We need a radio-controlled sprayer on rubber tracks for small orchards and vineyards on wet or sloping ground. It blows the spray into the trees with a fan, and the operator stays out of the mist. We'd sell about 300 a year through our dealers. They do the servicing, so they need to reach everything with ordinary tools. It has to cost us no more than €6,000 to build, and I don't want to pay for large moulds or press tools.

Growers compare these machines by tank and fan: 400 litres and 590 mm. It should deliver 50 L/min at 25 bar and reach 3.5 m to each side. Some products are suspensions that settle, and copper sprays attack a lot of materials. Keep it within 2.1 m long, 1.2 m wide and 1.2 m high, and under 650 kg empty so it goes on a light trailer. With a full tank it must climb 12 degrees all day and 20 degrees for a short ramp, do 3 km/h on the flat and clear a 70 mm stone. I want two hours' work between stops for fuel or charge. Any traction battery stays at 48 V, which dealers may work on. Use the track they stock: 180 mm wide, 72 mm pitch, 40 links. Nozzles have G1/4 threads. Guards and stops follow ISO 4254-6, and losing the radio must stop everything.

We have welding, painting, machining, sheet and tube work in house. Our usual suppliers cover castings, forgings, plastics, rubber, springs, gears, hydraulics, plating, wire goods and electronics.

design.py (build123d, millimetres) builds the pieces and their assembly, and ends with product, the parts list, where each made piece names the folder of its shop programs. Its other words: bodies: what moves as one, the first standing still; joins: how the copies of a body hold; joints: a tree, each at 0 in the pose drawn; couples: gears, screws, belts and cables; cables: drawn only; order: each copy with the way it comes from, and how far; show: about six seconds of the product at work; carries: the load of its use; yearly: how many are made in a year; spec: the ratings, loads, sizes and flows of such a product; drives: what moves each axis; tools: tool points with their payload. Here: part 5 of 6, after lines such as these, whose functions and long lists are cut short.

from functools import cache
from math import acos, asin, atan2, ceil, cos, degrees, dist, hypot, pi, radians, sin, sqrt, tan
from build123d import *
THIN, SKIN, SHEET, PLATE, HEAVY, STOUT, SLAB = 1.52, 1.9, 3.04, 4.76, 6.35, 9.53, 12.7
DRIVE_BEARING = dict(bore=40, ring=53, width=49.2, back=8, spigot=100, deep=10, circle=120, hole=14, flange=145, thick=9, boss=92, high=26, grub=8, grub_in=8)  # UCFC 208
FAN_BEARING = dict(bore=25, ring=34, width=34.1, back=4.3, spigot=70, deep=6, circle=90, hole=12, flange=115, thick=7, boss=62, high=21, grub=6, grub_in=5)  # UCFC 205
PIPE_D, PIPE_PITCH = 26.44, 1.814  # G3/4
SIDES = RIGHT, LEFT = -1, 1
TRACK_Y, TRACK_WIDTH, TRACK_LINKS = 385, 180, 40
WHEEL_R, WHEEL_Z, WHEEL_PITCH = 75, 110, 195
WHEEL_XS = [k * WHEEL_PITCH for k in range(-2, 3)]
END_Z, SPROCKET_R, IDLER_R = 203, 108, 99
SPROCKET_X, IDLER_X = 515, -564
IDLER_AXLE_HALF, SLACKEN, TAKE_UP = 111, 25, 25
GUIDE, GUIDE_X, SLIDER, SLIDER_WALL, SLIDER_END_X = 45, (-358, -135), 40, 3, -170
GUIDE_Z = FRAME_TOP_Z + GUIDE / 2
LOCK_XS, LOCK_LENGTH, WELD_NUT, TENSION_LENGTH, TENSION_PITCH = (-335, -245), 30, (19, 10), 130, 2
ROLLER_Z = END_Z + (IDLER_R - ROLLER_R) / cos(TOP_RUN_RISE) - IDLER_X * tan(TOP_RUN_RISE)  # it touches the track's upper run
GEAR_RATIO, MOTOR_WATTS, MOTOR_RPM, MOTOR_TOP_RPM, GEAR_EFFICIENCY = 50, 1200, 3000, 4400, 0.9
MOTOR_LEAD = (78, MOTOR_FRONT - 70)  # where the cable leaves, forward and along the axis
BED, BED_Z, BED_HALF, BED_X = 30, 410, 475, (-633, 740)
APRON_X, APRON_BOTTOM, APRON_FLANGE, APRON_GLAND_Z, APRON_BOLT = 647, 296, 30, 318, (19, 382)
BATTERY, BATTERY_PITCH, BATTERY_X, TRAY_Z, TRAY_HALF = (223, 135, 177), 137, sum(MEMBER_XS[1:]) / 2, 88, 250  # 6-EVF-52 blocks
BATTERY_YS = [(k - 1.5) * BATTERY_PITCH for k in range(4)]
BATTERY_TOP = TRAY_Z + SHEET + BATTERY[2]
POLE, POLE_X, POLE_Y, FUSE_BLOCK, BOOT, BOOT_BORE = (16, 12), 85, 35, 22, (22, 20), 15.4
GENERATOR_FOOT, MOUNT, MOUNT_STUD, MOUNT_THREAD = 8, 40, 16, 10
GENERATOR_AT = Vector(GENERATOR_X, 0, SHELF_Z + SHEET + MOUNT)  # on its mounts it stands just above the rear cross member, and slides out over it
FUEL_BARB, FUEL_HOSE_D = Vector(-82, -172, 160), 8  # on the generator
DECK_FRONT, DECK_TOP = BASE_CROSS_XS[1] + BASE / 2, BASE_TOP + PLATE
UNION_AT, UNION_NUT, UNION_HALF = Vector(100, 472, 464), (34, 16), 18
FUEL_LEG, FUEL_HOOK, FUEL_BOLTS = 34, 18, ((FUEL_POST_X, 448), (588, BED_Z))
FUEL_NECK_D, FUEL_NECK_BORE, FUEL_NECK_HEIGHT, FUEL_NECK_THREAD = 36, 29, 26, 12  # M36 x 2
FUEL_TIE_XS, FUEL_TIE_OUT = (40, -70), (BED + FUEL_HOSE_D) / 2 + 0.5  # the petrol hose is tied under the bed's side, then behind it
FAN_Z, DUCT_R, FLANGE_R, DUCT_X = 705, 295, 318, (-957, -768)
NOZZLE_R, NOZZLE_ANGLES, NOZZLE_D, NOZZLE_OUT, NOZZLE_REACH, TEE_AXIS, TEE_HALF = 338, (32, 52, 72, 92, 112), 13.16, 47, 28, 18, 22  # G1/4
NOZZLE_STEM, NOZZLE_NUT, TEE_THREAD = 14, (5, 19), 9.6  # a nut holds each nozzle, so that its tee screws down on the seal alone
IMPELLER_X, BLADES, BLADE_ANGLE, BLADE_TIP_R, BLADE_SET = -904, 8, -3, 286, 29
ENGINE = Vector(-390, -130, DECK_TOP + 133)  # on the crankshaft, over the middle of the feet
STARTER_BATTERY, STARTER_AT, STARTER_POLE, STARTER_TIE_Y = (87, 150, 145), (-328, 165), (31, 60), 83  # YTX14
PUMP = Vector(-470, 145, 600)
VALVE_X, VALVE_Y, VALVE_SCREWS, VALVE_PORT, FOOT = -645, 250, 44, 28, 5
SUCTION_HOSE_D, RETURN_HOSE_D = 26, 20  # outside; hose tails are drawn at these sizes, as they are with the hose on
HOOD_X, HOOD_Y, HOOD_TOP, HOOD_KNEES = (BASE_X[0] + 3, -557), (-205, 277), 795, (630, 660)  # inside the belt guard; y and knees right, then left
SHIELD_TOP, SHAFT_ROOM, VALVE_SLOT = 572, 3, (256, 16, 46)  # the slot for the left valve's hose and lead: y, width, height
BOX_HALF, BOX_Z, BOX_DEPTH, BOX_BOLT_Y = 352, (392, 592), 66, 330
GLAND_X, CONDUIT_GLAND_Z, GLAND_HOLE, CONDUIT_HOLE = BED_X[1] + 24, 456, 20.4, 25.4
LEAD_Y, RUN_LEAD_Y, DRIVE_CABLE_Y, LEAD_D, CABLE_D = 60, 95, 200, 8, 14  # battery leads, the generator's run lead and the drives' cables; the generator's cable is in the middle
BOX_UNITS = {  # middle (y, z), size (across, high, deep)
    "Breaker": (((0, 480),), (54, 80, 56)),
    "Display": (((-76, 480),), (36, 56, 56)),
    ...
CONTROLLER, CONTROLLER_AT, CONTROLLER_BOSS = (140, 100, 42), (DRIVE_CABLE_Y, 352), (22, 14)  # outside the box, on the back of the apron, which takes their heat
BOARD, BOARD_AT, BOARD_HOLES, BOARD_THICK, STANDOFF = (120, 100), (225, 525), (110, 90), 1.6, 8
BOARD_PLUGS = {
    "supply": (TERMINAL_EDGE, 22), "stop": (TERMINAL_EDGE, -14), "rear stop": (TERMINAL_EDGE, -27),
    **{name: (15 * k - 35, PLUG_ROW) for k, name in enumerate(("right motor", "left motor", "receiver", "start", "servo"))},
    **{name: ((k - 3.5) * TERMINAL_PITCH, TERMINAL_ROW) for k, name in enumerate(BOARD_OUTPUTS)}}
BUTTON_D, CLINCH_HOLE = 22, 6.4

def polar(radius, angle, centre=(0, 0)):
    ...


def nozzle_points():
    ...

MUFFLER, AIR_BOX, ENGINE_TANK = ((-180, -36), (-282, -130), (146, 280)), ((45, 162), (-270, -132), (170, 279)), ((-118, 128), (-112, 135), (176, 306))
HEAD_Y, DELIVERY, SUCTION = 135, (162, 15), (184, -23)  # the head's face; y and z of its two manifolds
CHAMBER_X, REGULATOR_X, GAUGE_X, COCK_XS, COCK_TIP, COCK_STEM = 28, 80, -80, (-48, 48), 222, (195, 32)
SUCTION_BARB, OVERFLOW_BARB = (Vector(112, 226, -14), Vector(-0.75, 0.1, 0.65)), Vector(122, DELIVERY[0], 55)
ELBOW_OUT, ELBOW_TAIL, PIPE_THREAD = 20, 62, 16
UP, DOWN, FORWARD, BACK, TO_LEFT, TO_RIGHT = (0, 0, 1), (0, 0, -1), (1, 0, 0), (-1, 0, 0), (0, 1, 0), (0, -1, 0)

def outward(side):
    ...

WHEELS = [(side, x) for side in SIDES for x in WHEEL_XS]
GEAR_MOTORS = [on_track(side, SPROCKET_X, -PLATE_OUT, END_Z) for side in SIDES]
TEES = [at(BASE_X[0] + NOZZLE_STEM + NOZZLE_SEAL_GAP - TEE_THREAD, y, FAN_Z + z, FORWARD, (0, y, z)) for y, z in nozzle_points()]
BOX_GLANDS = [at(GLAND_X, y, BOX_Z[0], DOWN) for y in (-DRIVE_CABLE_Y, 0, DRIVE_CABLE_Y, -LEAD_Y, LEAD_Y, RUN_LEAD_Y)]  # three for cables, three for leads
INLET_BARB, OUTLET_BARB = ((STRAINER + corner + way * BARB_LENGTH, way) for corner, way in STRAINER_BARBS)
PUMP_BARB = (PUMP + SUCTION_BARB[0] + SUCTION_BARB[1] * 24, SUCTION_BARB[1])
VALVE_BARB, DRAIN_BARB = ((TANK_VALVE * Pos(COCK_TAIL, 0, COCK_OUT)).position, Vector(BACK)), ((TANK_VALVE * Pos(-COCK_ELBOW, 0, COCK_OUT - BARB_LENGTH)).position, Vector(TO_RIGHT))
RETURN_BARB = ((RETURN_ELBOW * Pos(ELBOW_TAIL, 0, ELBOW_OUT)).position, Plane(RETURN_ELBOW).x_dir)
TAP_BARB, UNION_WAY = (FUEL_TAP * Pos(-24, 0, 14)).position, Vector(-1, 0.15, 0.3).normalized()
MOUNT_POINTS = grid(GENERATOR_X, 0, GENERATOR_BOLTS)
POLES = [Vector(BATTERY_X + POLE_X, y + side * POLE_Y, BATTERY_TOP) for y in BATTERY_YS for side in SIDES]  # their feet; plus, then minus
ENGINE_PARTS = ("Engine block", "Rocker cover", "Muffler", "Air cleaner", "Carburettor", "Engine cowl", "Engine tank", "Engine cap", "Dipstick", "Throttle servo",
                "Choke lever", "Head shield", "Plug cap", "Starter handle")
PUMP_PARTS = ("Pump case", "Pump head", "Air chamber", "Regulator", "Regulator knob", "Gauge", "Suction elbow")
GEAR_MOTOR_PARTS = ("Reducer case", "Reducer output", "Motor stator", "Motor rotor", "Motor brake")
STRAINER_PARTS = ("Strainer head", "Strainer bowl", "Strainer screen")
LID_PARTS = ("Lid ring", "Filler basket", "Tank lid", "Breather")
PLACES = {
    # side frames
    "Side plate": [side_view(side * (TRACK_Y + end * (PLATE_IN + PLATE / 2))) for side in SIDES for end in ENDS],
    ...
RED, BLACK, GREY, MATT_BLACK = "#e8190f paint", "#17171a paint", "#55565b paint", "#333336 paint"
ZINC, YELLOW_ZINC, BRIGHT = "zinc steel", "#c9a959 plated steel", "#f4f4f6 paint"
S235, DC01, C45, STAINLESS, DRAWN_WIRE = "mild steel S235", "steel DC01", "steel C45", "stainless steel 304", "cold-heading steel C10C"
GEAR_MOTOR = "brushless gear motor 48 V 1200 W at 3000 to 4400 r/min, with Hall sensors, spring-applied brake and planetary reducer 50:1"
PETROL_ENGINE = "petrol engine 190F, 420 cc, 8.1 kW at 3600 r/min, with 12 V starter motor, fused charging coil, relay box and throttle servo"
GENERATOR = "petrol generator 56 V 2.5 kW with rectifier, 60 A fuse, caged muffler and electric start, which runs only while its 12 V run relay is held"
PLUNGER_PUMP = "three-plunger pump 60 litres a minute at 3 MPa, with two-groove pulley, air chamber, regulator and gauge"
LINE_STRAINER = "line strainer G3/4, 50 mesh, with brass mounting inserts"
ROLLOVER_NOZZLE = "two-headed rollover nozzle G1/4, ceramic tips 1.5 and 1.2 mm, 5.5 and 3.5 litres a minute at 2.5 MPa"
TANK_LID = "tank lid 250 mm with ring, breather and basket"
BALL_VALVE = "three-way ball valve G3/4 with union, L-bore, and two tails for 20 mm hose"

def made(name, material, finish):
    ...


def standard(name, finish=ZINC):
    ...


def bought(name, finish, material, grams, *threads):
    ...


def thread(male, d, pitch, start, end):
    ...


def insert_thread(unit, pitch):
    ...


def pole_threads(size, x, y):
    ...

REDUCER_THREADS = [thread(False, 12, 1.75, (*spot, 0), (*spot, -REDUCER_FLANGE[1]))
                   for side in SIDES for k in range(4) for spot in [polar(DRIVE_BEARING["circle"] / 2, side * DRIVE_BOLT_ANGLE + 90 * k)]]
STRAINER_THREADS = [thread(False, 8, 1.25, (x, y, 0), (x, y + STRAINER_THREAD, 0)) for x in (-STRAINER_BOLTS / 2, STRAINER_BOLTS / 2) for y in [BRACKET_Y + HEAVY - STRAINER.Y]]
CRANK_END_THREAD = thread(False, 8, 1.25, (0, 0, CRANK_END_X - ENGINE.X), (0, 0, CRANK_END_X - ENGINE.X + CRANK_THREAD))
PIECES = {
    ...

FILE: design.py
    **made("Strainer bracket", S235, RED),
    **made("Back plate", S235, RED),
    **made("Ring plate", S235, RED),
    **made("Slot floor", DC01, RED),
    **made("Slot spacer", S235, RED),
    **made("Duct", DC01, RED),
    **made("Duct flange", S235, RED),
    **made("Bearing bridge", S235, RED),
    **made("Fan rib", S235, RED),
    **made("Fan shaft", C45, ZINC),
    **made("Fan pulley", "cast iron", "blackened steel"),
    **made("Engine pulley", "cast iron", "#2f7d32 paint"),
    **made("Fan hub", "aluminium 6061-T6", "aluminium"),
    **made("Blade", "PA6-GF30", "#f1f0e8 plastic"),
    **made("Guard spoke", DRAWN_WIRE, BRIGHT),
    **made("Guard rings", DRAWN_WIRE, BRIGHT),
    **made("Guard disc", DC01, BRIGHT),
    **made("Engine cover", S235, "#7b8594 paint"),
    **made("Tank shell", STAINLESS, RED),
    **made("Tank front", STAINLESS, RED),
    **made("Tank rear", STAINLESS, RED),
    **made("Tank baffle", STAINLESS, "stainless steel"),
    **made("Tank floor", STAINLESS, RED),
    **made("Sump", STAINLESS, "stainless steel"),
    **made("Sump end", STAINLESS, "stainless steel"),
    **made("Sump face", STAINLESS, "stainless steel"),
    **made("Sparge tube", STAINLESS, "stainless steel"),
    **made("Tank neck", STAINLESS, RED),
    **made("Tank boss", STAINLESS, "stainless steel"),
    **made("Tank cleat", STAINLESS, "stainless steel"),
    **made("Tank socket", STAINLESS, "stainless steel"),
    **made("Tank strap", STAINLESS, "stainless steel"),
    "Guide nut": bought("hexagon weld nut DIN 929 M12", BLACK, S235, 14, thread(False, 12, 1.75, (0, 0, WELD_NUT[1]), (0, 0, 0))),
    "Cheek bolt": standard("ISO4017 M12x25", YELLOW_ZINC),
    "Cheek nut": standard("ISO7040 M12"),
    "Wheel inner ring": bought("sealed ball bearing 6204-2RS", "steel", "steel", 30),
    "Wheel outer ring": bought("sealed ball bearing 6204-2RS", "steel", "steel", 78),
    "Wheel seal": bought("radial shaft seal with dust lip DIN 3760 AS 28 x 47 x 7, NBR", "black rubber", "rubber NBR", 11),
    "Wheel washer": standard("ISO7089 M16", YELLOW_ZINC),
    "Wheel nut": standard("ISO7040 M16", YELLOW_ZINC),
    "Idler washer": standard("ISO7089 M16"),
    "Idler nut": standard("ISO7040 M16", "blackened steel"),
    "Tension screw": standard("ISO4017 M16x130", "blackened steel"),
    "Tension nut": standard("ISO4032 M16"),
    "Lock bolt": standard("ISO4017 M12x30"),
    "Jam nut": standard("ISO4035 M12"),
    "Roller inner ring": bought("sealed ball bearing 6201-2RS", "steel", "steel", 10),
    "Roller outer ring": bought("sealed ball bearing 6201-2RS", "steel", "steel", 27),
    "Roller nut": standard("ISO7040 M12", YELLOW_ZINC),
    "Reducer case": bought(GEAR_MOTOR, "dark grey paint", "cast iron", 5200, *REDUCER_THREADS),
    "Reducer output": bought(GEAR_MOTOR, "steel", "steel", 2700),
    "Motor stator": bought(GEAR_MOTOR, BLACK, "aluminium", 5000),
    "Motor rotor": bought(GEAR_MOTOR, "steel", "steel", 2900),
    "Motor brake": bought(GEAR_MOTOR, ZINC, "steel", 1400),
    "Reducer screw": standard("ISO4762 M12x20"),
    "Sprocket key": bought("parallel key DIN 6885 A 12x8x56", "steel", "steel", 40),
    "Output key": bought("parallel key DIN 6885 A 10x8x56", "steel", "steel", 34),
    "Sprocket set screw": standard("ISO4026 M8x12"),
    "Drive bearing housing": bought("flange ball bearing unit UCFC 208", "#3f5450 paint", "cast iron", 1650),
    "Drive bearing insert": bought("flange ball bearing unit UCFC 208", "steel", "steel", 350, insert_thread(DRIVE_BEARING, 1.25)),
    "Drive bearing set screw": standard("ISO4026 M8x8"),
    "Drive bearing bolt": standard("ISO4017 M12x35", YELLOW_ZINC),
    "Drive bearing nut": standard("ISO7040 M12"),
    "Track": bought("rubber track belt 180 x 72 x 40, with steel cords and forged cores", "#2b2a2a rubber", "rubber", 26000),
    "Battery": bought("lead-acid battery 6-EVF-52, 12 V 52 Ah", "#14606a plastic", "ABS", 14500, *pole_threads(BATTERY, POLE_X, POLE_Y)),
    "Battery bolt": standard("ISO4017 M8x200", YELLOW_ZINC),
    "Apron bolt": standard("ISO4017 M6x12"),
    "Apron nut": standard("ISO7040 M6"),
    "Battery nut": standard("ISO7040 M8"),
    "Generator": bought(GENERATOR, "#26282b paint", "aluminium", 21500),
    "Generator muffler": bought(GENERATOR, MATT_BLACK, "steel", 1500),
    "Generator bolt": standard("ISO4017 M8x18"),
    "Generator lock washer": bought("spring lock washer DIN 127 M8", ZINC, "spring steel", 1.6),
    "Rubber mount": bought("anti-vibration mount 40 x 40, rubber between steel plates, M8 stud and M8 thread", "black rubber", "rubber NR", 110,
                           thread(True, 8, 1.25, (0, 0, 0), (0, 0, -MOUNT_STUD)), thread(False, 8, 1.25, (0, 0, MOUNT), (0, 0, MOUNT - MOUNT_THREAD))),
    "Mount nut": standard("ISO7040 M8"),
    "Pole boot": bought("battery terminal boot for 16 mm poles", "black rubber", "rubber EPDM", 4),
    "Battery pad": bought("self-adhesive rubber strip 30 x 3", "black rubber", "rubber EPDM", 60),
    "Battery shim": bought("self-adhesive closed-cell foam 3 mm, 200 x 150", "black rubber", "foam", 12),
    "Battery lining": bought("self-adhesive closed-cell foam strip 60 x 6", "black rubber", "foam", 24),
    "Tie sleeve": bought("rubber tube 8 x 18", "black rubber", "rubber EPDM", 40),
    "Fuel cap": bought("vented fuel cap M36 x 2", "black plastic", "PA6", 35, thread(False, FUEL_NECK_D, 2, (0, 0, 2 - FUEL_NECK_THREAD), (0, 0, 0))),
    "Fuel nut": bought("hexagon weld nut DIN 929 M12", BLACK, S235, 14, thread(False, 12, 1.75, (0, 0, WELD_NUT[1]), (0, 0, 0))),
    "Fuel tap": bought("fuel tap M12", "chrome", "zinc", 55, thread(True, 12, 1.75, (0, 0, 0), (0, 0, -11))),
    "Fuel post bolt": standard("ISO4017 M8x35", YELLOW_ZINC),
    "Fuel leg bolt": standard("ISO4017 M8x45", "blackened steel"),
    "Fuel tank nut": standard("ISO7040 M8"),
    "Box bolt": standard("ISO4017 M8x45"),
    "Box nut": standard("ISO7040 M8"),
    "Clinch nut": standard("CLINCH M5"),
    "Standoff": bought("blind self-clinching standoff M3 x 8", ZINC, "steel", 0.7, thread(False, 3, 0.5, (0, 0, STANDOFF), (0, 0, 1))),
    "Motor controller": bought("sealed brushless motor controller 48 V 1500 W, 80 A peak, IP67, with Hall inputs and field weakening", BLACK, "aluminium", 900),
    "Controller screw": standard("ISO7045 M4x16"),
    "Controller nut": standard("ISO10511 M4"),
    "Supply fuse": bought("fuse holder with 10 A fuse, 58 V", "black plastic", "PA6", 20),
    "Drive terminal": bought("terminal block, two poles 80 A and six signal poles", "light grey plastic", "PA6", 70),
    "Contactor": bought("DC contactor 200 A, coil 12 V", "black plastic", "PBT-GF30", 400),
    "Converter": bought("DC converter 48 V to 12 V 20 A, fused", "aluminium", "aluminium", 280),
    "Receiver": bought("radio receiver 2.4 GHz, 10 channels, with fail-safe", "black plastic", "ABS", 20),
    "Board screw": standard("ISO7045 M3x6"),
    "Gland nut": bought("gland lock nut M20 x 1.5", "black plastic", "PA6", 3, thread(False, 20, 1.5, (0, 0, 5), (0, 0, 0))),
    "Conduit gland": bought("conduit gland M25 x 1.5", "black plastic", "PA6", 14, thread(True, 25, 1.5, (0, 0, 0), (0, 0, -9))),
    "Conduit nut": bought("gland lock nut M25 x 1.5", "black plastic", "PA6", 4, thread(False, 25, 1.5, (0, 0, 5), (0, 0, 0))),
    "Lid screw": standard("ISO7045 M4x8"),
    "Display": bought("battery meter 48 V with low-voltage buzzer, surface mounting", "black plastic", "ABS", 70),
    "Breaker": bought("two-pole DC circuit breaker 100 A, surface mounting", "light grey plastic", "PA6", 300),
    "Window": bought("breaker window IP67 with hinged flap", "clear", "PC", 75),
    "Window gasket": bought("gasket for a breaker window, EPDM 2 mm", "black rubber", "rubber EPDM", 22),
    "Window stud": standard("STUD M4x12", "stainless steel"),
    "Window nut": standard("ISO10511 M4", "stainless steel"),
    "Start button": bought("push button 22 mm, IP67, 12 V 3 A, with plug", "stainless steel", "stainless steel", 30, thread(True, BUTTON_D, 1, (0, 0, 0), (0, 0, -22))),
    "Stop button": bought("emergency stop button 22 mm, latching, IP67, 12 V 10 A, with plug", "red plastic", "PA6", 45, thread(True, BUTTON_D, 1, (0, 0, 0), (0, 0, -22))),
    "Button nut": bought("button lock nut M22 x 1", ZINC, "brass", 6, thread(False, BUTTON_D, 1, (0, 0, 4), (0, 0, 0))),
    "Aerial": bought("whip aerial 2.4 GHz, M5 stud", "black plastic", "brass", 12, thread(True, 5, 0.8, (0, 0, 0), (0, 0, -8))),
    "Cable tie": bought("cable tie 4.8 x 200", "white plastic", "PA6", 1),
    "Lug bolt": standard("ISO4017 M8x45"),
    "Lug nut": standard("ISO7040 M8"),
    "Fan bearing housing": bought("flange ball bearing unit UCFC 205", "#3f5450 paint", "cast iron", 840),
    "Fan bearing insert": bought("flange ball bearing unit UCFC 205", "steel", "steel", 110, insert_thread(FAN_BEARING, 1)),
    "Fan bearing set screw": standard("ISO4026 M6x6"),
    "Fan bearing bolt": standard("ISO4017 M10x25"),
    "Fan bearing nut": standard("ISO7040 M10"),
    "Hub key": bought("parallel key DIN 6885 A 6x6x32", "steel", "steel", 9),
    "Pulley key": bought("parallel key DIN 6885 A 8x7x28", "steel", "steel", 12),
    "Pulley set screw": standard("ISO4026 M8x12"),
    "Hub screw": standard("ISO4762 M6x55"),
    "Hub nut": standard("ISO7040 M6"),
    "End washer": bought("large washer 8.4 x 30 x 3", ZINC, "steel", 15),
    "End bolt": standard("ISO4017 M8x20"),
    "Fan belt": bought("cogged V-belt AX 28", "black rubber", "rubber", 80),
    "Pump belt": bought("cogged V-belt AX 40", "black rubber", "rubber", 110),
    "Hood lock washer": bought("spring lock washer DIN 127 M6", ZINC, "spring steel", 0.8),
    "Hood bolt": standard("ISO4017 M6x10"),
    "Guard screw": standard("ISO7045 M6x16"),
    "Guard nut": standard("ISO7040 M6"),
    "Engine block": bought(PETROL_ENGINE, "aluminium", "aluminium", 14000),
    "Rocker cover": bought(PETROL_ENGINE, "#e4e2d4 paint", "steel", 300),
    "Muffler": bought(PETROL_ENGINE, MATT_BLACK, "steel", 2400),
    "Air cleaner": bought(PETROL_ENGINE, "#2e2f33 plastic", "PP", 700),
    "Carburettor": bought(PETROL_ENGINE, "aluminium", "zinc", 450),
    "Engine cowl": bought(PETROL_ENGINE, BLACK, "steel", 3600),
    "Engine tank": bought(PETROL_ENGINE, BLACK, "steel", 1900),
    "Engine cap": bought(PETROL_ENGINE, "#f26a1b plastic", "PA6", 30),
    "Dipstick": bought(PETROL_ENGINE, "#f0c419 plastic", "PA6", 15),
    "Throttle servo": bought(PETROL_ENGINE, "black plastic", "PA6", 80),
    "Choke lever": bought(PETROL_ENGINE, "light grey plastic", "PA6", 8),
    "Head shield": bought(PETROL_ENGINE, "chrome", "steel", 90),
    "Plug cap": bought(PETROL_ENGINE, "black plastic", "bakelite", 20),
    "Starter handle": bought(PETROL_ENGINE, "#f0c419 plastic", "PP", 30),
    "Crankshaft": bought(PETROL_ENGINE, "steel", "steel", 10500, CRANK_END_THREAD),
    "Engine bolt": standard("ISO4017 M10x45", YELLOW_ZINC),
    "Engine nut": standard("ISO7040 M10", YELLOW_ZINC),
    "Cover bolt": standard("ISO4017 M8x20"),
    "Cover nut": standard("ISO7040 M8"),
    "Pump case": bought(PLUNGER_PUMP, "#b3160f paint", "aluminium", 4500),
    "Pump head": bought(PLUNGER_PUMP, "brass", "brass", 4200),
    "Air chamber": bought(PLUNGER_PUMP, "stainless steel", "stainless steel", 450),
    "Regulator": bought(PLUNGER_PUMP, "chrome", "brass", 180),
    "Regulator knob": bought(PLUNGER_PUMP, "red plastic", "PP", 20),
    "Cock lever": bought(PLUNGER_PUMP, "red plastic", "PA6", 3),
    "Gauge": bought(PLUNGER_PUMP, "chrome", "stainless steel", 110),
    "Suction elbow": bought(PLUNGER_PUMP, "#f2571d plastic", "PVC", 60),
    "Pump crank": bought(PLUNGER_PUMP, "#b3160f paint", "cast iron", 5300),
    "Pump bolt": standard("ISO4017 M10x30"),
    "Pump nut": standard("ISO7040 M10"),
    "Strainer head": bought(LINE_STRAINER, "black plastic", "PP", 240, *STRAINER_THREADS),
    "Strainer bowl": bought(LINE_STRAINER, "clear", "PA6", 90),
    "Strainer screen": bought(LINE_STRAINER, "stainless steel", "stainless steel", 25),
    "Strainer bolt": standard("ISO4017 M8x25"),
    "Spray valve": bought("solenoid valve 12 V 15 W, 5 MPa", "brass", "brass", 520),
    "Harness socket": bought("sealed 16-pole plug and socket, 20 A", "black plastic", "PA6", 70),
    "Deck screw": standard("ISO7045 M4x10"),
    "Nozzle": bought(ROLLOVER_NOZZLE, "brass", "brass", 150, thread(True, NOZZLE_D, 1.337, (0, 0, 0), (0, 0, -SHEET - NOZZLE_STEM))),
    "Nozzle cap": bought(ROLLOVER_NOZZLE, "chrome", "brass", 20),
    "Nozzle tee": bought("swivel crimp tee G1/4 for 8 mm hose", "brass", "brass", 55, thread(False, NOZZLE_D, 1.337, (0, 0, 0), (0, 0, TEE_THREAD))),
    "Nozzle elbow": bought("swivel crimp elbow G1/4 for 8 mm hose", "brass", "brass", 45, thread(False, NOZZLE_D, 1.337, (0, 0, 0), (0, 0, TEE_THREAD))),
    "Tank elbow": bought("swivel hose elbow G3/4 for 16 mm hose", "brass", "brass", 190, thread(True, PIPE_D, PIPE_PITCH, (0, 0, 0), (0, 0, -PIPE_THREAD))),
    "Tank valve": bought(BALL_VALVE, "black plastic", "PP-GF30", 210, thread(True, PIPE_D, PIPE_PITCH, (0, 0, 0), (0, 0, 1 - PIPE_THREAD))),
    "Valve lever": bought(BALL_VALVE, "red plastic", "PP-GF30", 35),
    "Hose union": bought("crimped hose union G3/4 for 20 mm hose", "brass", "brass", 90),
    "Lid ring": bought(TANK_LID, "black plastic", "PP", 260),
    "Filler basket": bought(TANK_LID, "white plastic", "PP", 150),
    "Tank lid": bought(TANK_LID, "#2e2f33 plastic", "PP", 380),
    "Breather": bought(TANK_LID, "#f2571d plastic", "PP", 30),
    "Ring screw": standard("TAPPING 4.2x13", "stainless steel"),
    "Tank bolt": standard("ISO4017 M8x16", YELLOW_ZINC),
    "Strap bolt": standard("ISO4017 M8x45", YELLOW_ZINC),
    "Strap nut": standard("ISO7040 M8"),
    "Reducer lock washer": bought("spring lock washer DIN 7980 M12", ZINC, "spring steel", 2.5),
    "End lock washer": bought("spring lock washer DIN 127 M8", ZINC, "spring steel", 1.6),
    "Bar lock washer": bought("spring lock washer DIN 127 M8", ZINC, "spring steel", 1.6),
    "Strainer lock washer": bought("spring lock washer DIN 127 M8", ZINC, "spring steel", 1.6),
    "Tank lock washer": bought("spring lock washer DIN 127 M8", ZINC, "spring steel", 1.6),
    "Deck lock washer": bought("spring lock washer DIN 127 M4", ZINC, "spring steel", 0.2),
    "Bar bolt": standard("ISO4017 M8x16"),
    "Engine washer": standard("ISO7089 M10"),
    "Pump washer": standard("ISO7089 M10"),
    "Battery fuse": bought("battery terminal fuse 150 A, 58 V, with cover", "red plastic", "PA6", 45, thread(True, 6, 1, (0, 0, 0), (0, 0, -9))),

    "Starter battery": bought("sealed starter battery YTX14, 12 V 12 Ah, 200 A", "black plastic", "ABS", 4600, *pole_threads(STARTER_BATTERY, *STARTER_POLE)),
    "Starter bolt": standard("ISO4017 M8x170", YELLOW_ZINC),
    "Starter nut": standard("ISO7040 M8"),
    "Tap seal": bought("bonded seal M12, steel and NBR", ZINC, "steel", 2),
    "Pipe seal": bought("bonded seal G3/4, stainless steel and FKM", "stainless steel", "stainless steel", 6),
    "Sealing washer": bought("bonded sealing washer 8.4 x 24, steel and EPDM", ZINC, "steel", 5),
    "Nozzle nut": bought("lock nut G1/4", "brass", "brass", 7, thread(False, NOZZLE_D, 1.337, (0, 0, 0), (0, 0, NOZZLE_NUT[0]))),
    "Nozzle seal": bought("flat seal 11 x 6 x 2, FKM", "black rubber", "rubber FKM", 0.3),
    "Ring gasket": bought("gasket for a 250 mm lid ring, EPDM 2 mm", "black rubber", "rubber EPDM", 50),
    "Suction clip": bought("worm-drive hose clip 20 to 32", "stainless steel", "stainless steel", 14),
    "Return clip": bought("worm-drive hose clip 16 to 25", "stainless steel", "stainless steel", 12),
    "Fuel clip": bought("spring hose clip 8", ZINC, "spring steel", 1),
    "Hose tie": bought("cable tie 4.8 x 200, UV-stable", "black plastic", "PA6", 1),
    "Stay bolt": standard("ISO4017 M8x20"),
    "Stay nut": standard("ISO7040 M8"),
    "Lid standoff": standard("STANDOFF M4x5"),
    "Unit stud": standard("STUD M4x12"),
    "Unit nut": standard("ISO10511 M4"),
    "Cable gland": bought("cable gland M20 x 1.5 for 10 to 14 mm", "black plastic", "PA6", 9, thread(True, 20, 1.5, (0, 0, 0), (0, 0, -9))),
    "Lead gland": bought("cable gland M20 x 1.5 for 5 to 9 mm", "black plastic", "PA6", 9, thread(True, 20, 1.5, (0, 0, 0), (0, 0, -9))),
    "Vent": bought("membrane vent plug M25 x 1.5", "black plastic", "PA6", 8, thread(True, 25, 1.5, (0, 0, 0), (0, 0, -9))),
}


def every(*names):
    return [f"{name}-{k + 1}" for name in names for k in range(len(PLACES[name]))]


def part(name, index, size):
    """The copies of that piece that belong to the group with that index, each group having so many."""
    return every(name)[index * size:(index + 1) * size]


def sided(side, *names):
    return [copy for name in names for copy in part(name, SIDES.index(side), len(PLACES[name]) // 2)]


def at_idler(side, name):
    """Bearing rings, sleeves and seals of the idlers follow those of the road wheels."""
    return part(name, len(WHEELS) + SIDES.index(side), 2)


SIDE_NAME = {RIGHT: "right", LEFT: "left"}

# ================================================================ what moves

BODIES, JOINTS, COUPLES, DRIVES = {"chassis": []}, [], [], []


def hinge(name, copies, point, axis=TO_LEFT, on="chassis"):
    BODIES[name] = copies
    JOINTS.append({"name": name, "type": "hinge", "on": on, "moves": name, "at": list(point), "axis": list(axis)})


# The motors give their rated torque up to 2.6 km/h, and their rated power from there to 3.8 km/h.
TRACK_TORQUE = round(MOTOR_WATTS / (MOTOR_RPM * pi / 30) * GEAR_RATIO * GEAR_EFFICIENCY)
for side, name in SIDE_NAME.items():
    y, drive = side * TRACK_Y, f"{name} track"
    sprocket, track, rotor = sided(side, "Sprocket", "Track", "Motor rotor")
    hinge(drive, sided(side, "Sprocket", "Sprocket shaft", "Sprocket spacer", "Sprocket key", "Output key", "Sprocket set screw", "Reducer output", "Drive bearing insert", "Drive bearing set screw"),
          (SPROCKET_X, y, END_Z))
    hinge(f"{name} motor", [rotor], (SPROCKET_X, y, END_Z))
    COUPLES.append({"follows": f"{name} motor", "drive": drive, "ratio": GEAR_RATIO, "between": [rotor, *sided(side, "Reducer output")], "unit": True})
    DRIVES.append({"joint": drive, "by": [*sided(side, "Motor stator"), rotor], "rated": TRACK_TORQUE, "peak": round(2.5 * TRACK_TORQUE), "speed": round(6 * MOTOR_TOP_RPM / GEAR_RATIO), "brake": True})
    # backing the screw out lets the idler slide forward, so that the track comes off; the lock bolts and axle nuts are loosened first
    # the lock nut turns with the screw here; run back along it, it lets the screw go in by TAKE_UP more, for 48 mm more track
    BODIES[f"{name} tension screw"] = sided(side, "Tension screw", "Tension nut")
    BODIES[f"{name} idler slide"] = [*sided(side, "Fork arm", "Fork back", "Slider", "Slider plug", "Idler axle", "Long sleeve", "Idler washer", "Idler nut"), *at_idler(side, "Sleeve"), *at_idler(side, "Wheel inner ring")]
    JOINTS.append({"name": f"{name} tension", "type": "screw", "on": "chassis", "moves": f"{name} tension screw", "at": [GUIDE_X[1], y, GUIDE_Z], "axis": list(FORWARD),
                   "pitch": TENSION_PITCH, "range": [0, 360 * ceil((GUIDE_X[1] + SLAB - SLIDER_END_X) / TENSION_PITCH)], "comes_out": True})
    JOINTS.append({"name": f"{name} idler slide", "type": "slide", "on": "chassis", "moves": f"{name} idler slide", "at": [GUIDE_X[0], y, GUIDE_Z], "axis": list(FORWARD),
                   "range": [-TAKE_UP, SLACKEN], "after": {f"{name} tension": 360 * SLACKEN / TENSION_PITCH}, "holds_by": [sided(side, "Lock bolt")[0], *sided(side, "Slider")]})
    hinge(f"{name} idler", [*sided(side, "Idler"), *at_idler(side, "Wheel outer ring"), *at_idler(side, "Wheel seal")], (IDLER_X, y, END_Z), on=f"{name} idler slide")
    hinge(f"{name} roller", sided(side, "Roller", "Roller outer ring"), (0, y, ROLLER_Z))
    followers = [f"{name} idler", f"{name} roller"]
    for k, (wheel_side, x) in enumerate(WHEELS):
        if wheel_side == side:
            followers.append(f"{name} wheel {WHEEL_XS.index(x) + 1}")
            hinge(followers[-1], [*part("Wheel half", k, 2), *part("Wheel hub", k, 1), *part("Wheel outer ring", k, 2), *part("Wheel seal", k, 2)], (x, y, WHEEL_Z))
    COUPLES += [{"follows": wheel, "drive": drive, "between": [BODIES[wheel][0], sprocket], "belt": track} for wheel in followers]

# At 3600 r/min the fan turns at 2400 and takes 3.4 kW for some 13 000 m3/h at 28 m/s; the pump turns at 1100 and takes 3.5 kW at 3 MPa.
hinge("engine", ["Crankshaft-1", "Engine pulley-1", "Pulley key-2", "End washer-2", "End lock washer-2", "End bolt-2"], ENGINE, BACK)
hinge("fan", [*every("Fan shaft", "Fan pulley", "Pulley set screw", "Hub key", "Fan hub", "Blade", "Hub screw", "Hub nut", "Fan bearing insert", "Fan bearing set screw"),
              "Pulley key-1", "End washer-1", "End lock washer-1", "End bolt-1"], (IMPELLER_X, 0, FAN_Z), BACK)
hinge("pump", ["Pump crank-1"], PUMP, BACK)
COUPLES += [{"follows": "fan", "drive": "engine", "between": ["Fan pulley-1", "Engine pulley-1"], "belt": "Fan belt-1"},
            {"follows": "pump", "drive": "engine", "between": ["Pump crank-1", "Engine pulley-1"], "belt": "Pump belt-1"}]
DRIVES.append({"joint": "engine", "by": ["Engine block-1", "Crankshaft-1"], "rated": 21.5, "peak": 26, "speed": 6 * 3600})

# ================================================================ joins: MIG on the frames, TIG on the tanks, resistance welds on the guard

JOINS = []


def join(kind, these, those):
    JOINS.extend([a, b, kind] for a in these for b in those)


for side in SIDES:
    plates, posts, stanchions = sided(side, "Side plate"), sided(side, "Post"), sided(side, "Stanchion") + every("Fuel post") * (side == RIGHT)
    join("weld", sided(side, "Frame top"), plates + sided(side, "Guide", "Roller foot"))
    join("weld", sided(side, "Guide"), sided(side, "Guide end", "Guide nut"))
    join("weld", sided(side, "Roller post"), sided(side, "Roller foot", "Roller pin"))
    join("weld", sided(side, "Slider"), sided(side, "Fork back", "Slider plug"))
    join("weld", sided(side, "Fork back"), sided(side, "Fork arm"))
    join("weld", plates[1:], every("Cross member"))
    for post, gusset, member, cross in zip(posts, sided(side, "Gusset"), ("Cross member-1", "Cross member-3"), ("Bed cross-2", "Bed cross-4")):
        join("weld", [post], [member, cross, gusset])
        join("weld", [gusset], [member])
    for web, member in zip(sided(side, "Frame web"), every("Cross member")):
        join("weld", [web], [member, plates[1]])
    for web, post in zip(sided(side, "Frame web")[::2], posts):
        join("weld", [web], [post])
    caps = sided(side, "Tube cap")
    join("weld", sided(side, "Bed side"), every("Bed cross", "Bed front", "Apron") + sided(side, "Rail") + stanchions + caps[:2])
    join("weld", caps[1:2], ["Bumper-1"])
    join("weld", caps[2:] + sided(side, "Box stay"), ["Bumper-2"])
    for bush, tube in zip(sided(side, "Bush"), [*sided(side, "Bed side") * 3, "Bed cross-2", "Bed cross-4", "Bed front-1"]):
        join("weld", [tube], [bush])
    join("weld", sided(side, "Rail"), stanchions + caps[2:])
    join("weld", sided(side, "Base side"), every("Base cross", "Deck") + sided(side, "Base lug"))
    join("press", sided(side, "Idler"), at_idler(side, "Wheel outer ring") + at_idler(side, "Wheel seal"))
    join("press", sided(side, "Roller"), sided(side, "Roller outer ring"))
for k in range(len(WHEELS)):
    join("weld", part("Wheel hub", k, 1), part("Wheel half", k, 2))
    join("press", part("Wheel hub", k, 1), part("Wheel outer ring", k, 2) + part("Wheel seal", k, 2))
join("weld", ["Generator shelf-1"], ["Cross member-1", "Cross member-2"])
join("weld", ["Battery tray-1"], ["Cross member-2", "Cross member-3"])
join("weld", ["Fuel shell-1"], every("Fuel back", "Fuel end", "Fuel neck", "Fuel nut"))
join("weld", ["Fuel back-1"], every("Fuel end", "Fuel hook"))
join("weld", ["Deck-1"], ["Base cross-2", *every("Pump stool", "Belt shield", "Starter tray", "Cover post", "Back plate")])
join("weld", ["Gutter-1"], ["Base cross-2", "Base cross-3", *every("Base side")])
join("weld", ["Belt hood-1"], ["Hood front-1"])
join("weld", ["Cover post-1"], ["Cover bar-1"])
join("weld", ["Back plate-1"], ["Base cross-1", *every("Slot floor", "Slot spacer", "Bearing bridge", "Strainer bracket")])
join("weld", ["Ring plate-1"], [*every("Slot floor", "Slot spacer"), "Duct flange-2"])
join("weld", every("Fan rib"), every("Back plate", "Bearing bridge", "Ring plate"))
join("weld", ["Duct-1"], every("Duct flange"))
join("weld", every("Guard spoke"), every("Guard rings", "Guard disc"))
join("weld", ["Tank shell-1"], every("Tank front", "Tank rear", "Tank baffle", "Tank floor", "Tank neck", "Tank boss"))
join("weld", ["Tank rear-1"], ["Tank floor-1", "Tank socket-2"])
join("weld", ["Tank floor-1"], every("Tank front", "Tank baffle", "Tank cleat", "Sump", "Sump end", "Sump face"))
join("weld", ["Sump-1"], every("Sump end", "Sump face"))
join("weld", ["Sump face-1"], ["Tank socket-1"])
join("weld", ["Sparge tube-1"], ["Tank socket-2", "Tank front-1"])
join("weld", ["Control box-1"], every("Box end", "Box frame"))
join("weld", ["Box frame-1"], every("Box end"))
join("press", ["Control box-1"], every("Unit stud", "Standoff"))
join("press", ["Box frame-1"], every("Lid standoff"))
join("press", ["Control lid-1"], every("Clinch nut", "Window stud"))
join("clamp", every("Suction clip")[:2], ["Strainer head-1"])  # each clip squeezes its hose onto its tail
join("clamp", ["Suction clip-3"], ["Suction elbow-1"])
join("clamp", every("Suction clip")[3:], ["Tank valve-1"])
for clip, barb in zip(every("Return clip", "Fuel clip"), every("Pump head", "Tank elbow", "Fuel tap", "Generator")):
    join("clamp", [clip], [barb])
join("glue", ["Control lid-1"], ["Lid gasket-1"])
join("glue", ["Battery clamp-1"], ["Battery pad-1"])
join("glue", ["Battery tray-1"], every("Battery lining"))
for case, shim in zip(every("Battery"), every("Battery shim")):
    join("glue", [case], [shim])
for boot, case in zip(every("Pole boot"), [*(f"Battery-{k // 2 + 1}" for k in range(1, len(POLES))), "Starter battery-1"]):
    join("press", [case], [boot])
join("tie", every("Cable tie"), ["Rail-2"])
join("tie", every("Hose tie"), ["Bed side-1"])

# ================================================================ order of assembly
# Set screws go in with thread locker. Tracks and V-belts are endless, and are laid on with idler and engine slid in
# The blades of one impeller are matched by weight, and it is balanced to G6.3 (60 g mm) with washers under the hub's nuts


def put(copies, way=None, travel=60):
    return {"put": list(copies), **({"from": list(way), "travel": travel} if way else {})}


def fit(copies, *moves):
    return {"put": list(copies), "path": [list(move) for move in moves]}


def screw_in(copies, travel=40, way=1):
    """Each copy comes down its own axis, as screws and nuts do."""
    ways = {}
    for copy in copies:
        name, number = copy.rsplit("-", 1)
        ways.setdefault(tuple(round(way * v, 4) + 0 for v in Plane(PLACES[name][int(number) - 1]).z_dir), []).append(copy)
    return [put(these, axis, travel) for axis, these in ways.items()]


def singly(copies, travel):
    return [step for copy in copies for step in screw_in([copy], travel)]


def group(name, steps):
    return {"group": name, "steps": steps}


def bearings_in(inner, outer):
    return [put(pair, screw_in(pair[:1])[0]["from"], 100) for pair in zip(inner, outer)]


def side_frame(side):
    out, (outer, inner) = outward(side), sided(side, "Side plate")
    return [group(f"{SIDE_NAME[side]} frame", [
        put(sided(side, "Frame top")), put([inner], outward(-side)), put([outer], out), put(sided(side, "Guide"), UP), put(sided(side, "Guide end"), FORWARD),
        put(sided(side, "Guide nut"), out), put(sided(side, "Roller foot"), UP), put(sided(side, "Roller post"), UP), put(sided(side, "Roller pin"), out, 90)]),
        put([f"@{SIDE_NAME[side]} frame"], out, 100)]


def road_wheel(k):
    return [group(f"wheel {k + 1}", [
        put(part("Wheel hub", k, 1)), *screw_in(part("Wheel half", k, 2)), *screw_in(part("Wheel axle", k, 1), 200),
        *bearings_in(part("Wheel inner ring", k, 2), part("Wheel outer ring", k, 2)), *screw_in(part("Sleeve", k, 2), 60), *screw_in(part("Wheel seal", k, 2), 60)]),
        put([f"@wheel {k + 1}"], DOWN, 160)]


def battery_in(k):
    return [group(f"battery {k + 1}", [put(part("Battery", k, 1)), *screw_in(part("Battery shim", k, 1), 20)]), put([f"@battery {k + 1}"], UP, 500)]


def running_gear(side):
    name, out = SIDE_NAME[side], outward(side)
    first, second = zip(sided(side, "Roller inner ring"), sided(side, "Roller outer ring"))
    outer_spacer, inner_spacer = sided(side, "Sprocket spacer")
    return [
        fit(sided(side, *GEAR_MOTOR_PARTS), (0, -side * 12, 0), (60, 0, 0), (0, 0, -280)), *screw_in(sided(side, "Reducer lock washer"), 30), *screw_in(sided(side, "Reducer screw"), 60),
        *screw_in(sided(side, "Drive bearing bolt"), 40), put(sided(side, "Sprocket"), DOWN, 280), put([inner_spacer], (0.5, 0, -0.866), 200),
        group(f"{name} shaft", [put(sided(side, "Sprocket shaft")), *screw_in(sided(side, "Sprocket key", "Output key"), 20)]), put([f"@{name} shaft"], out, 280),
        put([outer_spacer], out, 100), *screw_in(sided(side, "Sprocket set screw"), 25), put(sided(side, "Drive bearing housing", "Drive bearing insert"), out, 70),
        *screw_in(sided(side, "Drive bearing nut", "Drive bearing set screw"), 25),
        group(f"{name} roller", [put(sided(side, "Roller")), put(second, out, 40), put(first, out, 40)]), put([f"@{name} roller"], out), *screw_in(sided(side, "Roller nut")),
        group(f"{name} fork", [put(sided(side, "Slider")), put(sided(side, "Slider plug"), FORWARD, 20), put(sided(side, "Fork back"), BACK), put(sided(side, "Fork arm"), BACK)]), put([f"@{name} fork"], BACK, 280),
        group(f"{name} idler", [put(sided(side, "Idler")), *screw_in(sided(side, "Idler axle"), 200), *bearings_in(at_idler(side, "Wheel inner ring"), at_idler(side, "Wheel outer ring")),
                                *screw_in(at_idler(side, "Sleeve"), 90), *screw_in(at_idler(side, "Wheel seal"), 90)]), put([f"@{name} idler"], BACK, 160), *screw_in(sided(side, "Long sleeve"), 60),
        put(sided(side, "Cheek"), out), *screw_in(sided(side, "Cheek bolt"), 40), *screw_in(sided(side, "Cheek nut"), 25),
        *(step for k, (wheel_side, _) in enumerate(WHEELS) if wheel_side == side for step in road_wheel(k)),
        put(sided(side, "Stay"), outward(-side), 35), *screw_in(sided(side, "Wheel washer", "Idler washer"), 26), *screw_in(sided(side, "Wheel nut", "Idler nut"), 25),
        group(f"{name} tension screw", [put(sided(side, "Tension screw")), put(sided(side, "Tension nut"), BACK, 80)]), fit([f"@{name} tension screw"], (52, 0, 0), (0, 0, 40)),
        *screw_in(sided(side, "Jam nut"), 20), *screw_in(sided(side, "Lock bolt"), 35)]


CHASSIS_WELDING = [
    put(every("Cross member")), put(every("Generator shelf", "Battery tray"), DOWN, 200), *side_frame(RIGHT), *side_frame(LEFT), put(every("Post"), UP), put(every("Gusset", "Frame web"), UP, 250),
    put(every("Bed cross", "Bed front", "Apron"), UP, 150), *(put(sided(side, "Bed side"), outward(side)) for side in SIDES), put(every("Stanchion", "Fuel post"), UP),
    *screw_in(every("Bush")), put(every("Rail"), UP), *screw_in(every("Tube cap"), 20), put(every("Bumper"), FORWARD, 80), put(every("Box stay"), UP)]
CONTROL_BOX = [
    put(["Control box-1"]), put(every("Box end"), FORWARD, 80), put(["Box frame-1"], FORWARD), put(every("Standoff", "Unit stud"), BACK, 20), put(every("Lid standoff"), BACK, 80),
    *screw_in([*every("Cable gland")[:3], *every("Lead gland")[:3], "Conduit gland-1", "Vent-1"], 25), *screw_in(every("Gland nut")[:len(BOX_GLANDS)] + every("Conduit nut"), 12),
    put(every(*BOX_UNITS, "Control board"), FORWARD, 80), *screw_in(every("Unit nut", "Board screw"), 80)]
CONTROL_LID = [
    put(["Control lid-1"]), *screw_in(every("Clinch nut")), put(every("Window stud"), BACK, 20), put(["Lid gasket-1"], BACK, 40), *singly(["Window gasket-1", "Window-1"], 30),
    *screw_in(every("Window nut"), 20), put(["Start button-1", "Stop button-1"], FORWARD, 50), *screw_in(every("Button nut")[:2])]
SPRAY_FRAME = [
    put(every("Base cross")), *(put(sided(side, "Base side"), outward(side)) for side in SIDES), *(put(sided(side, "Base lug"), outward(side)) for side in SIDES),
    put(["Gutter-1"], DOWN), put(["Deck-1"], UP), put(every("Pump stool", "Belt shield", "Starter tray", "Cover post"), UP), put(["Cover bar-1"], UP), put(["Back plate-1"], BACK), put(["Strainer bracket-1"], TO_LEFT, 150),
    put(every("Bearing bridge", "Slot floor", "Slot spacer"), BACK), put(every("Fan rib"), BACK, 140), put(["Ring plate-1"], BACK),
    group("duct", [put(["Duct-1"]), put(["Duct flange-1"], BACK, 20), put(["Duct flange-2"], FORWARD, 20)]), put(["@duct"], BACK)]
FAN_UNIT = [
    fit(["Fan bearing housing-1", "Fan bearing insert-1"], (-15, 0, 0), (0, 150, 0), (-300, 0, 0)), *screw_in(part("Fan bearing bolt", 0, 4), 40), *screw_in(part("Fan bearing nut", 0, 4), 20),
    put(["Fan bearing housing-2", "Fan bearing insert-2"], BACK, 180), fit(part("Fan bearing bolt", 1, 4), (35, 0, 0), (0, 120, 0), (-300, 0, 0)), *screw_in(part("Fan bearing nut", 1, 4), 20),
    put(["Fan shaft-1"], BACK, 360), *(fit([screw], (0, 60, 0), (-300, 0, 0)) for screw in every("Fan bearing set screw")), *singly(["Hub key-1", "Pulley key-1"], 20), put(["Fan pulley-1"], FORWARD, 70), *screw_in(["Pulley set screw-1"], 30),
    group("impeller", [put(["Fan hub-1"]), put(every("Blade"), BACK), put(["Fan hub-2"], BACK), *screw_in(every("Hub screw"), 70), *screw_in(every("Hub nut"), 20)]),
    put(["@impeller"], BACK, 140), *singly(["End washer-1", "End lock washer-1", "End bolt-1"], 80),
    *(fit([nozzle, cap], (-19, 0, 0), (0, 1.2 * y, 40)) for nozzle, cap, (y, _) in zip(every("Nozzle"), every("Nozzle cap"), nozzle_points())),
    *screw_in(every("Nozzle nut"), 20)]
POWER_UNIT = [
    put(every("Spray valve", "Harness socket"), FORWARD, 14),
    *(fit(copies, (0, 0, 20), (40, 0, 0), (0, side * 250, 0)) for name in ("Deck lock washer", "Deck screw") for side, copies in zip(SIDES, (every(name)[:2], every(name)[2:]))),
    fit(every(*PUMP_PARTS, "Pump crank", "Cock lever"), (0, 0, 80), (0, 500, 0)), *screw_in(every("Pump washer"), 32), *screw_in(every("Pump bolt"), 32), *screw_in(every("Pump nut"), 18),
    group("engine", [put(every(*ENGINE_PARTS, "Crankshaft")), *screw_in(["Pulley key-2"], 20), put(["Engine pulley-1"], BACK, 70), *singly(["End washer-2", "End lock washer-2", "End bolt-2"], 60)]),
    fit(["@engine"], (0, -20, 10), (0, -430, 0)), *screw_in(every("Engine washer"), 50), *screw_in(every("Engine bolt"), 55),
    *singly(every("Engine nut")[::2], 19), *(fit([nut], (0, 0, 19), (0, 55, 0), (260, 0, 0)) for nut in every("Engine nut")[1::2]), {"put": every("Pump belt", "Fan belt"), "in_place": "wound"},
    *screw_in(every("Nozzle seal"), 20), *screw_in(every("Nozzle tee", "Nozzle elbow"), 20),
    group("belt guard", [put(["Belt hood-1"]), put(["Hood front-1"], FORWARD, 20)]), fit(["@belt guard"], (0, 0, 200), (0, -17, 0), (34, 0, 0), (0, 0, 450)),
    *(fit(part(name, k, 2), (0, 0, 14), (0, side * 12, 0), (0, 0, 8), (50, 0, 0), (0, side * 250, 0)) for name in ("Hood lock washer", "Hood bolt") for k, side in enumerate(SIDES)),
    fit(["Starter battery-1"], (0, 0, 290), (10, 0, 0), (0, 400, 0)), put(["Starter clamp-1"], UP, 450), *screw_in(every("Starter bolt"), 180), *screw_in(every("Starter nut"), 20),
    *screw_in(["Battery fuse-2", every("Pole boot")[-1]], 20),
    put(every(*STRAINER_PARTS), TO_LEFT, 120), *screw_in(every("Strainer lock washer"), 20), *screw_in(every("Strainer bolt"), 30), *screw_in([*every("Suction clip")[:3], "Return clip-1"], 20),
    group("engine cover", [put(["Engine cover-1"]), *singly(["Stop button-2", "Button nut-3"], 40)]), put(["@engine cover"], UP, 160), *screw_in(every("Bar lock washer"), 25), *screw_in(every("Cover bolt", "Bar bolt"), 25),
    *(fit(sided(side, "Cover nut"), (45, 0, 0), (0, 0, -30), (0, side * 450, 0)) for side in SIDES),
    group("guard", [put(every("Guard spoke")), put(every("Guard rings", "Guard disc"), BACK, 20)]), put(["@guard"], BACK), *screw_in(every("Guard screw"), 25), *singly(every("Guard nut"), 20)]
TANK = [
    put(["Tank shell-1"]), put(["Tank baffle-1"], DOWN, 480), *screw_in(every("Tank boss"), 40), put(["Tank neck-1"], UP), put(["Tank front-1"], FORWARD, 130),
    group("sparge tube", [put(["Sparge tube-1"]), *screw_in(["Tank socket-2"], 30)]), put(["@sparge tube"], BACK, 980),
    group("sump", [put(["Sump-1"]), put(["Sump end-1"], TO_RIGHT), put(["Sump face-1"], TO_LEFT), *screw_in(["Tank socket-1"], 30)]),
    put(["Tank floor-1"], DOWN), put([*every("Tank cleat"), "@sump"], DOWN), put(["Tank rear-1"], BACK), *singly(["Pipe seal-2", "Tank elbow-1", "Return clip-2"], 30)]
FUEL_TANK = [
    put(["Fuel shell-1"]), *screw_in(every("Fuel neck", "Fuel nut"), 20), put(every("Fuel end"), TO_LEFT, 70), put(["Fuel back-1"], TO_LEFT), put(every("Fuel hook"), UP)]
ORDER = [
    *CHASSIS_WELDING, *running_gear(RIGHT), *running_gear(LEFT), {"put": every("Track"), "in_place": "wound"},
    *screw_in(every("Battery lining"), 20), *(step for k in range(len(BATTERY_YS)) for step in battery_in(k)), put(every("Tie sleeve"), UP, 200),
    group("battery clamp", [put(["Battery clamp-1"]), put(["Battery pad-1"], DOWN, 20)]), put(["@battery clamp"], UP, 300),
    *screw_in(every("Battery bolt"), 210), *screw_in(every("Battery nut"), 30), *screw_in(["Battery fuse-1", *every("Pole boot")[:-1]], 20), *screw_in(every("Rubber mount", "Mount nut"), 30),
    put(every("Motor controller"), BACK, 40), *screw_in(every("Controller screw", "Controller nut", "Apron bolt", "Apron nut"), 20),
    *screw_in(every("Cable gland")[3:] + every("Lead gland")[3:], 25), *screw_in(every("Gland nut")[len(BOX_GLANDS):], 12),
    group("control box", CONTROL_BOX), fit(["@control box"], (50, 0, 0), (0, 0, -240)),  # box and lid come out downward, with the tank in place
    *screw_in(every("Sealing washer")[:2], 80), *screw_in(every("Box bolt"), 115),
    *(fit([copy], (0, -side * 21, 0), (80, 0, 0)) for copies in (every("Sealing washer")[2:], every("Stay bolt")) for side, copy in zip(SIDES, copies)), *screw_in(every("Box nut", "Stay nut"), 16),
    group("control lid", CONTROL_LID), fit(["@control lid"], (34, 0, 0), (0, 0, -260)), *screw_in(every("Lid screw", "Aerial"), 20),
    group("spray unit", [*SPRAY_FRAME, *FAN_UNIT, *POWER_UNIT]), put(["@spray unit"], UP, 250), *screw_in(every("Lug bolt"), 60),
    *(fit(sided(side, "Lug nut"), (0, 0, -20), (0, side * 120, 0)) for side in SIDES),
    group("tank", TANK), put(["@tank"], UP, 600), *(fit(copies, (0, 16, 0), (0, 0, -30), (0, 200, 0)) for copies in (["Pipe seal-1"], every("Tank valve", "Valve lever"))),
    fit(["Suction clip-4"], (-15, 0, 0), (0, 0, -30), (0, 150, 0)), fit(["Suction clip-5"], (0, -17, 0), (0, 0, -34), (-150, 0, 0), (0, 200, 0)),
    put(["Hose union-1"], TO_LEFT), put(["Ring gasket-1"], UP), put(every(*LID_PARTS), UP, 200), *screw_in(every("Ring screw"), 25),
    *(put(sided(side, "Tank strap"), outward(side), 60) for side in SIDES), *screw_in(every("Tank lock washer"), 50), *screw_in(every("Tank bolt", "Strap bolt"), 50),
    *(fit(sided(side, "Strap nut"), (0, -side * 16, 0), (0, 0, -32), (0, side * 120, 0)) for side in SIDES),
    group("fuel tank", FUEL_TANK), fit(["@fuel tank"], (0, 0, FUEL_HOOK + 2), (0, -60, 0)), *screw_in(every("Fuel post bolt", "Fuel leg bolt"), 50),
    *(fit([nut], (0, 16, 0), (0, 0, BED_Z - z - 32), (0, -150, 0)) for nut, (_, z) in zip(every("Fuel tank nut"), FUEL_BOLTS)),
    *screw_in(every("Tap seal"), 20), *screw_in(every("Fuel tap", "Fuel cap"), 20),
    fit(every("Generator", "Generator muffler"), (0, 0, 1), (-1150, 0, 0)),  # for service it slides out under the fan, and the batteries follow it over its mounts
    *(fit([copy], (0, 0, 22), (0, y / 2, 0), (0, 0, -190)) for name in ("Generator lock washer", "Generator bolt") for copy, (_, y) in zip(every(name), MOUNT_POINTS)),
    fit(["Fuel clip-1"], (-15, 0, 0), (0, -40, 0)), fit(["Fuel clip-2"], (0, -40, 0), (0, 0, -320)), {"put": every("Cable tie", "Hose tie"), "in_place": "tied"}]

# ================================================================ hoses and cables
# Liquid: sump -> three-way valve (pump, shut or drain) -> strainer -> pump (60 L/min) -> two spray valves -> five nozzles each. The regulator's return
#   stirs the tank through the sparge tube: 25 L/min with the 1.2 mm tips that suspensions are sprayed with, all 60 while the valves are shut.
# 48 V rail: four batteries in series (52 Ah) -> terminal fuse (150 A) -> two-pole breaker (100 A) -> contactor (200 A) -> two drive terminals -> two motor
#   controllers (25 A rated, 63 A peak each); black leads return through the breaker's other pole. The generator (56 V, 45 A, fused) joins at the breaker's battery side.
#   A 14 mm cable takes supply, signals and the brake's pair to each controller, and another takes phases, Hall leads and that pair on to its motor.
# 12 V rail: breaker -> supply fuse (10 A) -> battery meter and converter (20 A) -> control board (10 A fuse) -> front and rear stop button in series (10 A) ->
#   the board's eight outputs: contactor coil (0.8 A), both brakes (1.2 A each), both spray valves (1.3 A each), the generator's run relay, and the engine's
#   run and start relays. The board gives the receiver 5 V, and the throttle servo 5 V and 3 A from a regulator of its own.
# Starter: its own 12 V battery (80 A while cranking) behind a terminal fuse (150 A); the engine's coil charges it.
# Signals: aerial -> receiver -> board -> both controllers; start button on the lid. Each kind of lead has a plug of its own at the board:
#   four-pole JST XH for the controllers, three-pole PH for the receiver, three-pole XH for the servo, two-pole XH for the start button.
# Either stop button, or the breaker, cuts all eight outputs, and so does the board when the radio is lost: the contactor drops, brakes and valves close by
#   their springs, and the run relays ground both engines' ignition and lock their starters out. The board senses a stop, and waits for the start button afterwards.
# Only the two buttons and the aerial sit in the lid; their leads have plugs, and loops long enough to let it down.
# Leads of the board and the spray unit hold all their cores in one sheath, and those that go on through the conduit end at its mouth

ORANGE_HOSE, BLACK_RUBBER, RED_WIRE = "#f2571d plastic", "black rubber", "red plastic"


def run(diameter, finish, start_way, *stops, end_way):
    """A cable or hose through points. It heads from the point before to the point after, unless a point comes as [point, way]."""
    points = [Vector(stop[0] if isinstance(stop, list) else stop) for stop in stops]
    ways = [Vector(stop[1]) if isinstance(stop, list) else (b - a).normalized() + (c - b).normalized() for stop, a, b, c in zip(stops[1:], points, points[1:], points[2:])]
    return {"d": diameter, "finish": finish, "through": [["chassis", [round(v, 1) for v in point], [round(v, 3) for v in way.normalized()]]
                                                         for point, way in zip(points, [Vector(start_way), *ways, Vector(end_way)])]}


def from_board(plug, diameter, finish, *points, end_way):
    """A lead that rises from one of the board's plugs and turns toward its first point."""
    y, z = BOARD_AT[0] + BOARD_PLUGS[plug][0], BOARD_AT[1] + BOARD_PLUGS[plug][1]
    turn = y + (18 if points[0][1] > y else -18)
    return run(diameter, finish, FORWARD, (BED_X[1] + STANDOFF + BOARD_THICK, y, z), (LOOM_X, turn, z), *points, end_way=end_way)


def spot(place, *local):
    return (place * Pos(*local)).position


def tail(place, side):
    """A tee's hose tail and the way it points."""
    return spot(place, 0, side * TEE_HALF, TEE_AXIS), Plane(place).y_dir * side


COCKS = [PUMP + (x, COCK_TIP, DELIVERY[1]) for x in COCK_XS]
FUEL_TIES = [spot(place, 0, FUEL_TIE_OUT, 0) for place in PLACES["Hose tie"]]
PORT_Z, POLE_TOP, POLES_X = DECK_TOP + VALVE_PORT, BATTERY_TOP + POLE[1], BATTERY_X + POLE_X
HOSES = [
    run(SUCTION_HOSE_D, ORANGE_HOSE, BACK, VALVE_BARB[0], (250, 396, 404), (209, 411, 422), (150, 459, 446), *([UNION_AT + UNION_WAY * k * UNION_HALF, UNION_WAY] for k in (-1, 0, 1)),
        (0, 478, 472), (-112, 476, 469), (-205, 469, 486), (-266, 432, 526), (-321, 395, 600), (-388, 362, 712), INLET_BARB[0], end_way=-INLET_BARB[1]),
    run(SUCTION_HOSE_D, ORANGE_HOSE, OUTLET_BARB[1], OUTLET_BARB[0], (-545, 396, 740), (-452, 392, 680), PUMP_BARB[0], end_way=-PUMP_BARB[1]),
    run(SUCTION_HOSE_D, BLACK_RUBBER, TO_RIGHT, DRAIN_BARB[0], (375, 283, 385), (329, 229, 359), (225, 215, 335), (115, 232, 285), (72, 238, 195), (70, 238, 115), end_way=DOWN),  # drains clear of track and drives
    run(RETURN_HOSE_D, ORANGE_HOSE, FORWARD, PUMP + OVERFLOW_BARB, (-275, 310, 690), (-243, 290, 765), RETURN_BARB[0], end_way=-RETURN_BARB[1]),
    run(13, BLACK_RUBBER, TO_LEFT, COCKS[0], (-516, 420, 574), (-513, 392, 505), (-513, 305, 490), (HOOD_X[1], VALVE_SLOT[0], PORT_Z), (VALVE_X + 20, VALVE_Y, PORT_Z), end_way=BACK),
    run(13, BLACK_RUBBER, TO_LEFT, COCKS[1], (-414, 433, 563), (-440, 418, 491), (-501, 383, 470), (-520, 310, 467), (-505, 220, 467), (-502, 70, 467),  # through the pump's stool, in front of the belt guard
        (-520, -40, 467), (-533, -130, 468), (-537, -195, 474), (-574, -244, 486), (VALVE_X + 20, -VALVE_Y, PORT_Z), end_way=BACK),
    run(9, BLACK_RUBBER, (1, 0, 0.5), ENGINE + (12, -232, 130), ENGINE + (58, -236, 136), ENGINE + (AIR_BOX[0][1] - 52, -232, 128), end_way=FORWARD),  # crankcase breather
    run(FUEL_HOSE_D, BLACK_RUBBER, BACK, TAP_BARB, (135, -497, 402), (80, -472, 388), [FUEL_TIES[0], BACK], (-15, -442, 391), [FUEL_TIES[1], BACK],
        [(-98, -429, 407), (-1, 1, -0.3)], [(-111, -402, 398), (-0.05, 1, -0.3)], (-120, -225, 343), GENERATOR_AT + FUEL_BARB, end_way=TO_LEFT)]  # petrol: it crosses the track without slack
for side in SIDES:
    tees, down = TEES[:len(NOZZLE_ANGLES)] if side == RIGHT else TEES[len(NOZZLE_ANGLES):], -side
    for upper, lower in zip(tees, tees[1:]):
        (start, start_way), (end, end_way) = tail(upper, down), tail(lower, -down)
        HOSES.append(run(12, BLACK_RUBBER, start_way, start, end, end_way=-end_way))
    end, end_way = tail(tees[-1], down)
    HOSES.append(run(12, BLACK_RUBBER, (0, side, 0.8), (VALVE_X, side * (VALVE_Y + 16), PORT_Z), end, end_way=-end_way))

GLAND_FOOT, GLAND_HEAD = BOX_Z[0] - 20, BOX_Z[0] + 11
LOOM_X, CONDUIT_MOUTH = BED_X[1] + 32, (GLAND_X, BOX_HALF - 9, CONDUIT_GLAND_Z)


def on_unit(name, x, across, up, copy=0):
    """A terminal on a unit in the control box; across and up run from -1 to 1 over its body."""
    places, (wide, high, _) = BOX_UNITS[name]
    return x, places[copy][0] + across * wide / 2, places[copy][1] + up * high / 2


def to_box(y):
    """From the apron's gland up into the control box."""
    radius = GLAND_FOOT - APRON_GLAND_Z
    x, z = polar(radius, -45, (GLAND_X - radius, GLAND_FOOT))
    return [*([(level, y, APRON_GLAND_Z), FORWARD] for level in (APRON_X - 20, GLAND_X - radius)), (x, y, z), *([(GLAND_X, y, high), UP] for high in (GLAND_FOOT, GLAND_HEAD))]


def on_pole(pole, way=UP):
    """A lead's end on its pole, and its way through the top of the boot."""
    ends = [pole + (0, 0, POLE[1]), [pole + (0, 0, BOOT[1]), way]]
    return ends if way == UP else ends[::-1]


WIRES = [
    *(run(LEAD_D, RED_WIRE, UP, *on_pole(minus), *((minus + plus) / 2 + (0, *polar((plus - minus).length / 2, angle, (0, BOOT[1]))) for angle in (135, 90, 45)),
          *on_pole(plus, DOWN), end_way=DOWN) for minus, plus in zip(POLES[1::2], POLES[2::2])),
    run(LEAD_D, RED_WIRE, TO_LEFT, POLES[0] + (0, 6.5, POLE[1] + FUSE_BLOCK + 6), (418, -182, 317), (510, -80, 318), *to_box(-LEAD_Y), on_unit("Breaker", 772, -1, -0.9), end_way=(0, 1, 0.4)),
    run(LEAD_D, BLACK_RUBBER, UP, *on_pole(POLES[-1]), (POLES_X + 16, 204, 331), (490, 80, 320), *to_box(LEAD_Y), on_unit("Breaker", 772, 1, -0.9), end_way=(0, -1, 0.4)),
    run(CABLE_D, BLACK_RUBBER, FORWARD, GENERATOR_AT + (160, 0, 122), (250, 0, 325), (390, 0, 342), *to_box(0), on_unit("Breaker", GLAND_X, 0, -1), end_way=UP),
    run(LEAD_D, BLACK_RUBBER, FORWARD, GENERATOR_AT + (160, 40, 122), (250, 60, 325), (390, 80, 345), (500, RUN_LEAD_Y + 5, 336), *to_box(RUN_LEAD_Y), end_way=UP),  # run relay
    *(run(CABLE_D, BLACK_RUBBER, FORWARD, (APRON_X + CONTROLLER_BOSS[1], side * DRIVE_CABLE_Y, APRON_GLAND_Z), *to_box(side * DRIVE_CABLE_Y)[1:], on_unit("Drive terminal", GLAND_X, 0, -1, k), end_way=UP)
      for k, side in enumerate(SIDES)),
    *(run(CABLE_D, BLACK_RUBBER, FORWARD, spot(place, MOTOR_LEAD[0], 0, MOTOR_LEAD[1]), (624, side * 124, 213), (641, side * 133, 239), (636, side * 148, CONTROLLER_AT[1] - CONTROLLER[1] / 2), end_way=UP)
      for side, place in zip(SIDES, GEAR_MOTORS)),  # straight up behind the apron
    run(LEAD_D, RED_WIRE, UP, on_unit("Breaker", 784, -0.5, 1), (784, -50, 562), on_unit("Contactor", 784, 1, 0.5), end_way=TO_RIGHT),
    run(6, RED_WIRE, TO_RIGHT, on_unit("Contactor", 765, -1, -0.3), (765, -208, 505), on_unit("Drive terminal", 765, -0.4, 1), end_way=DOWN),
    run(6, RED_WIRE, DOWN, on_unit("Contactor", 775, 0.6, -1), (782, -130, 460), (792, -85, 424), (793, 100, 424), on_unit("Drive terminal", 770, -1, -0.4, 1), end_way=(-0.3, 1, 0)),
    run(6, BLACK_RUBBER, UP, on_unit("Breaker", 788, 0.5, 1), (790, 39, 550), (792, 115, 540), (786, 146, 490), on_unit("Drive terminal", 770, -1, 0.5, 1), end_way=(-0.3, 1, -0.6)),  # the drives' returns
    run(6, BLACK_RUBBER, UP, on_unit("Breaker", 768, 0.5, 1), (768, -12, 549), (764, -82, 534), (760, -113, 480), (762, -136, 447), on_unit("Drive terminal", 765, 1, 0.2), end_way=TO_RIGHT),
    run(6, RED_WIRE, UP, on_unit("Breaker", 754, -0.5, 1), on_unit("Supply fuse", 757, -1, 0), end_way=TO_LEFT),
    run(3, RED_WIRE, TO_LEFT, on_unit("Supply fuse", 760, 1, 0), on_unit("Converter", 760, 0, 1), end_way=DOWN),
    run(3, BLACK_RUBBER, UP, on_unit("Breaker", 754, 0.7, 1), (756, 36, 535), on_unit("Converter", 758, -1, 0.8), end_way=(0, 1, -0.4)),
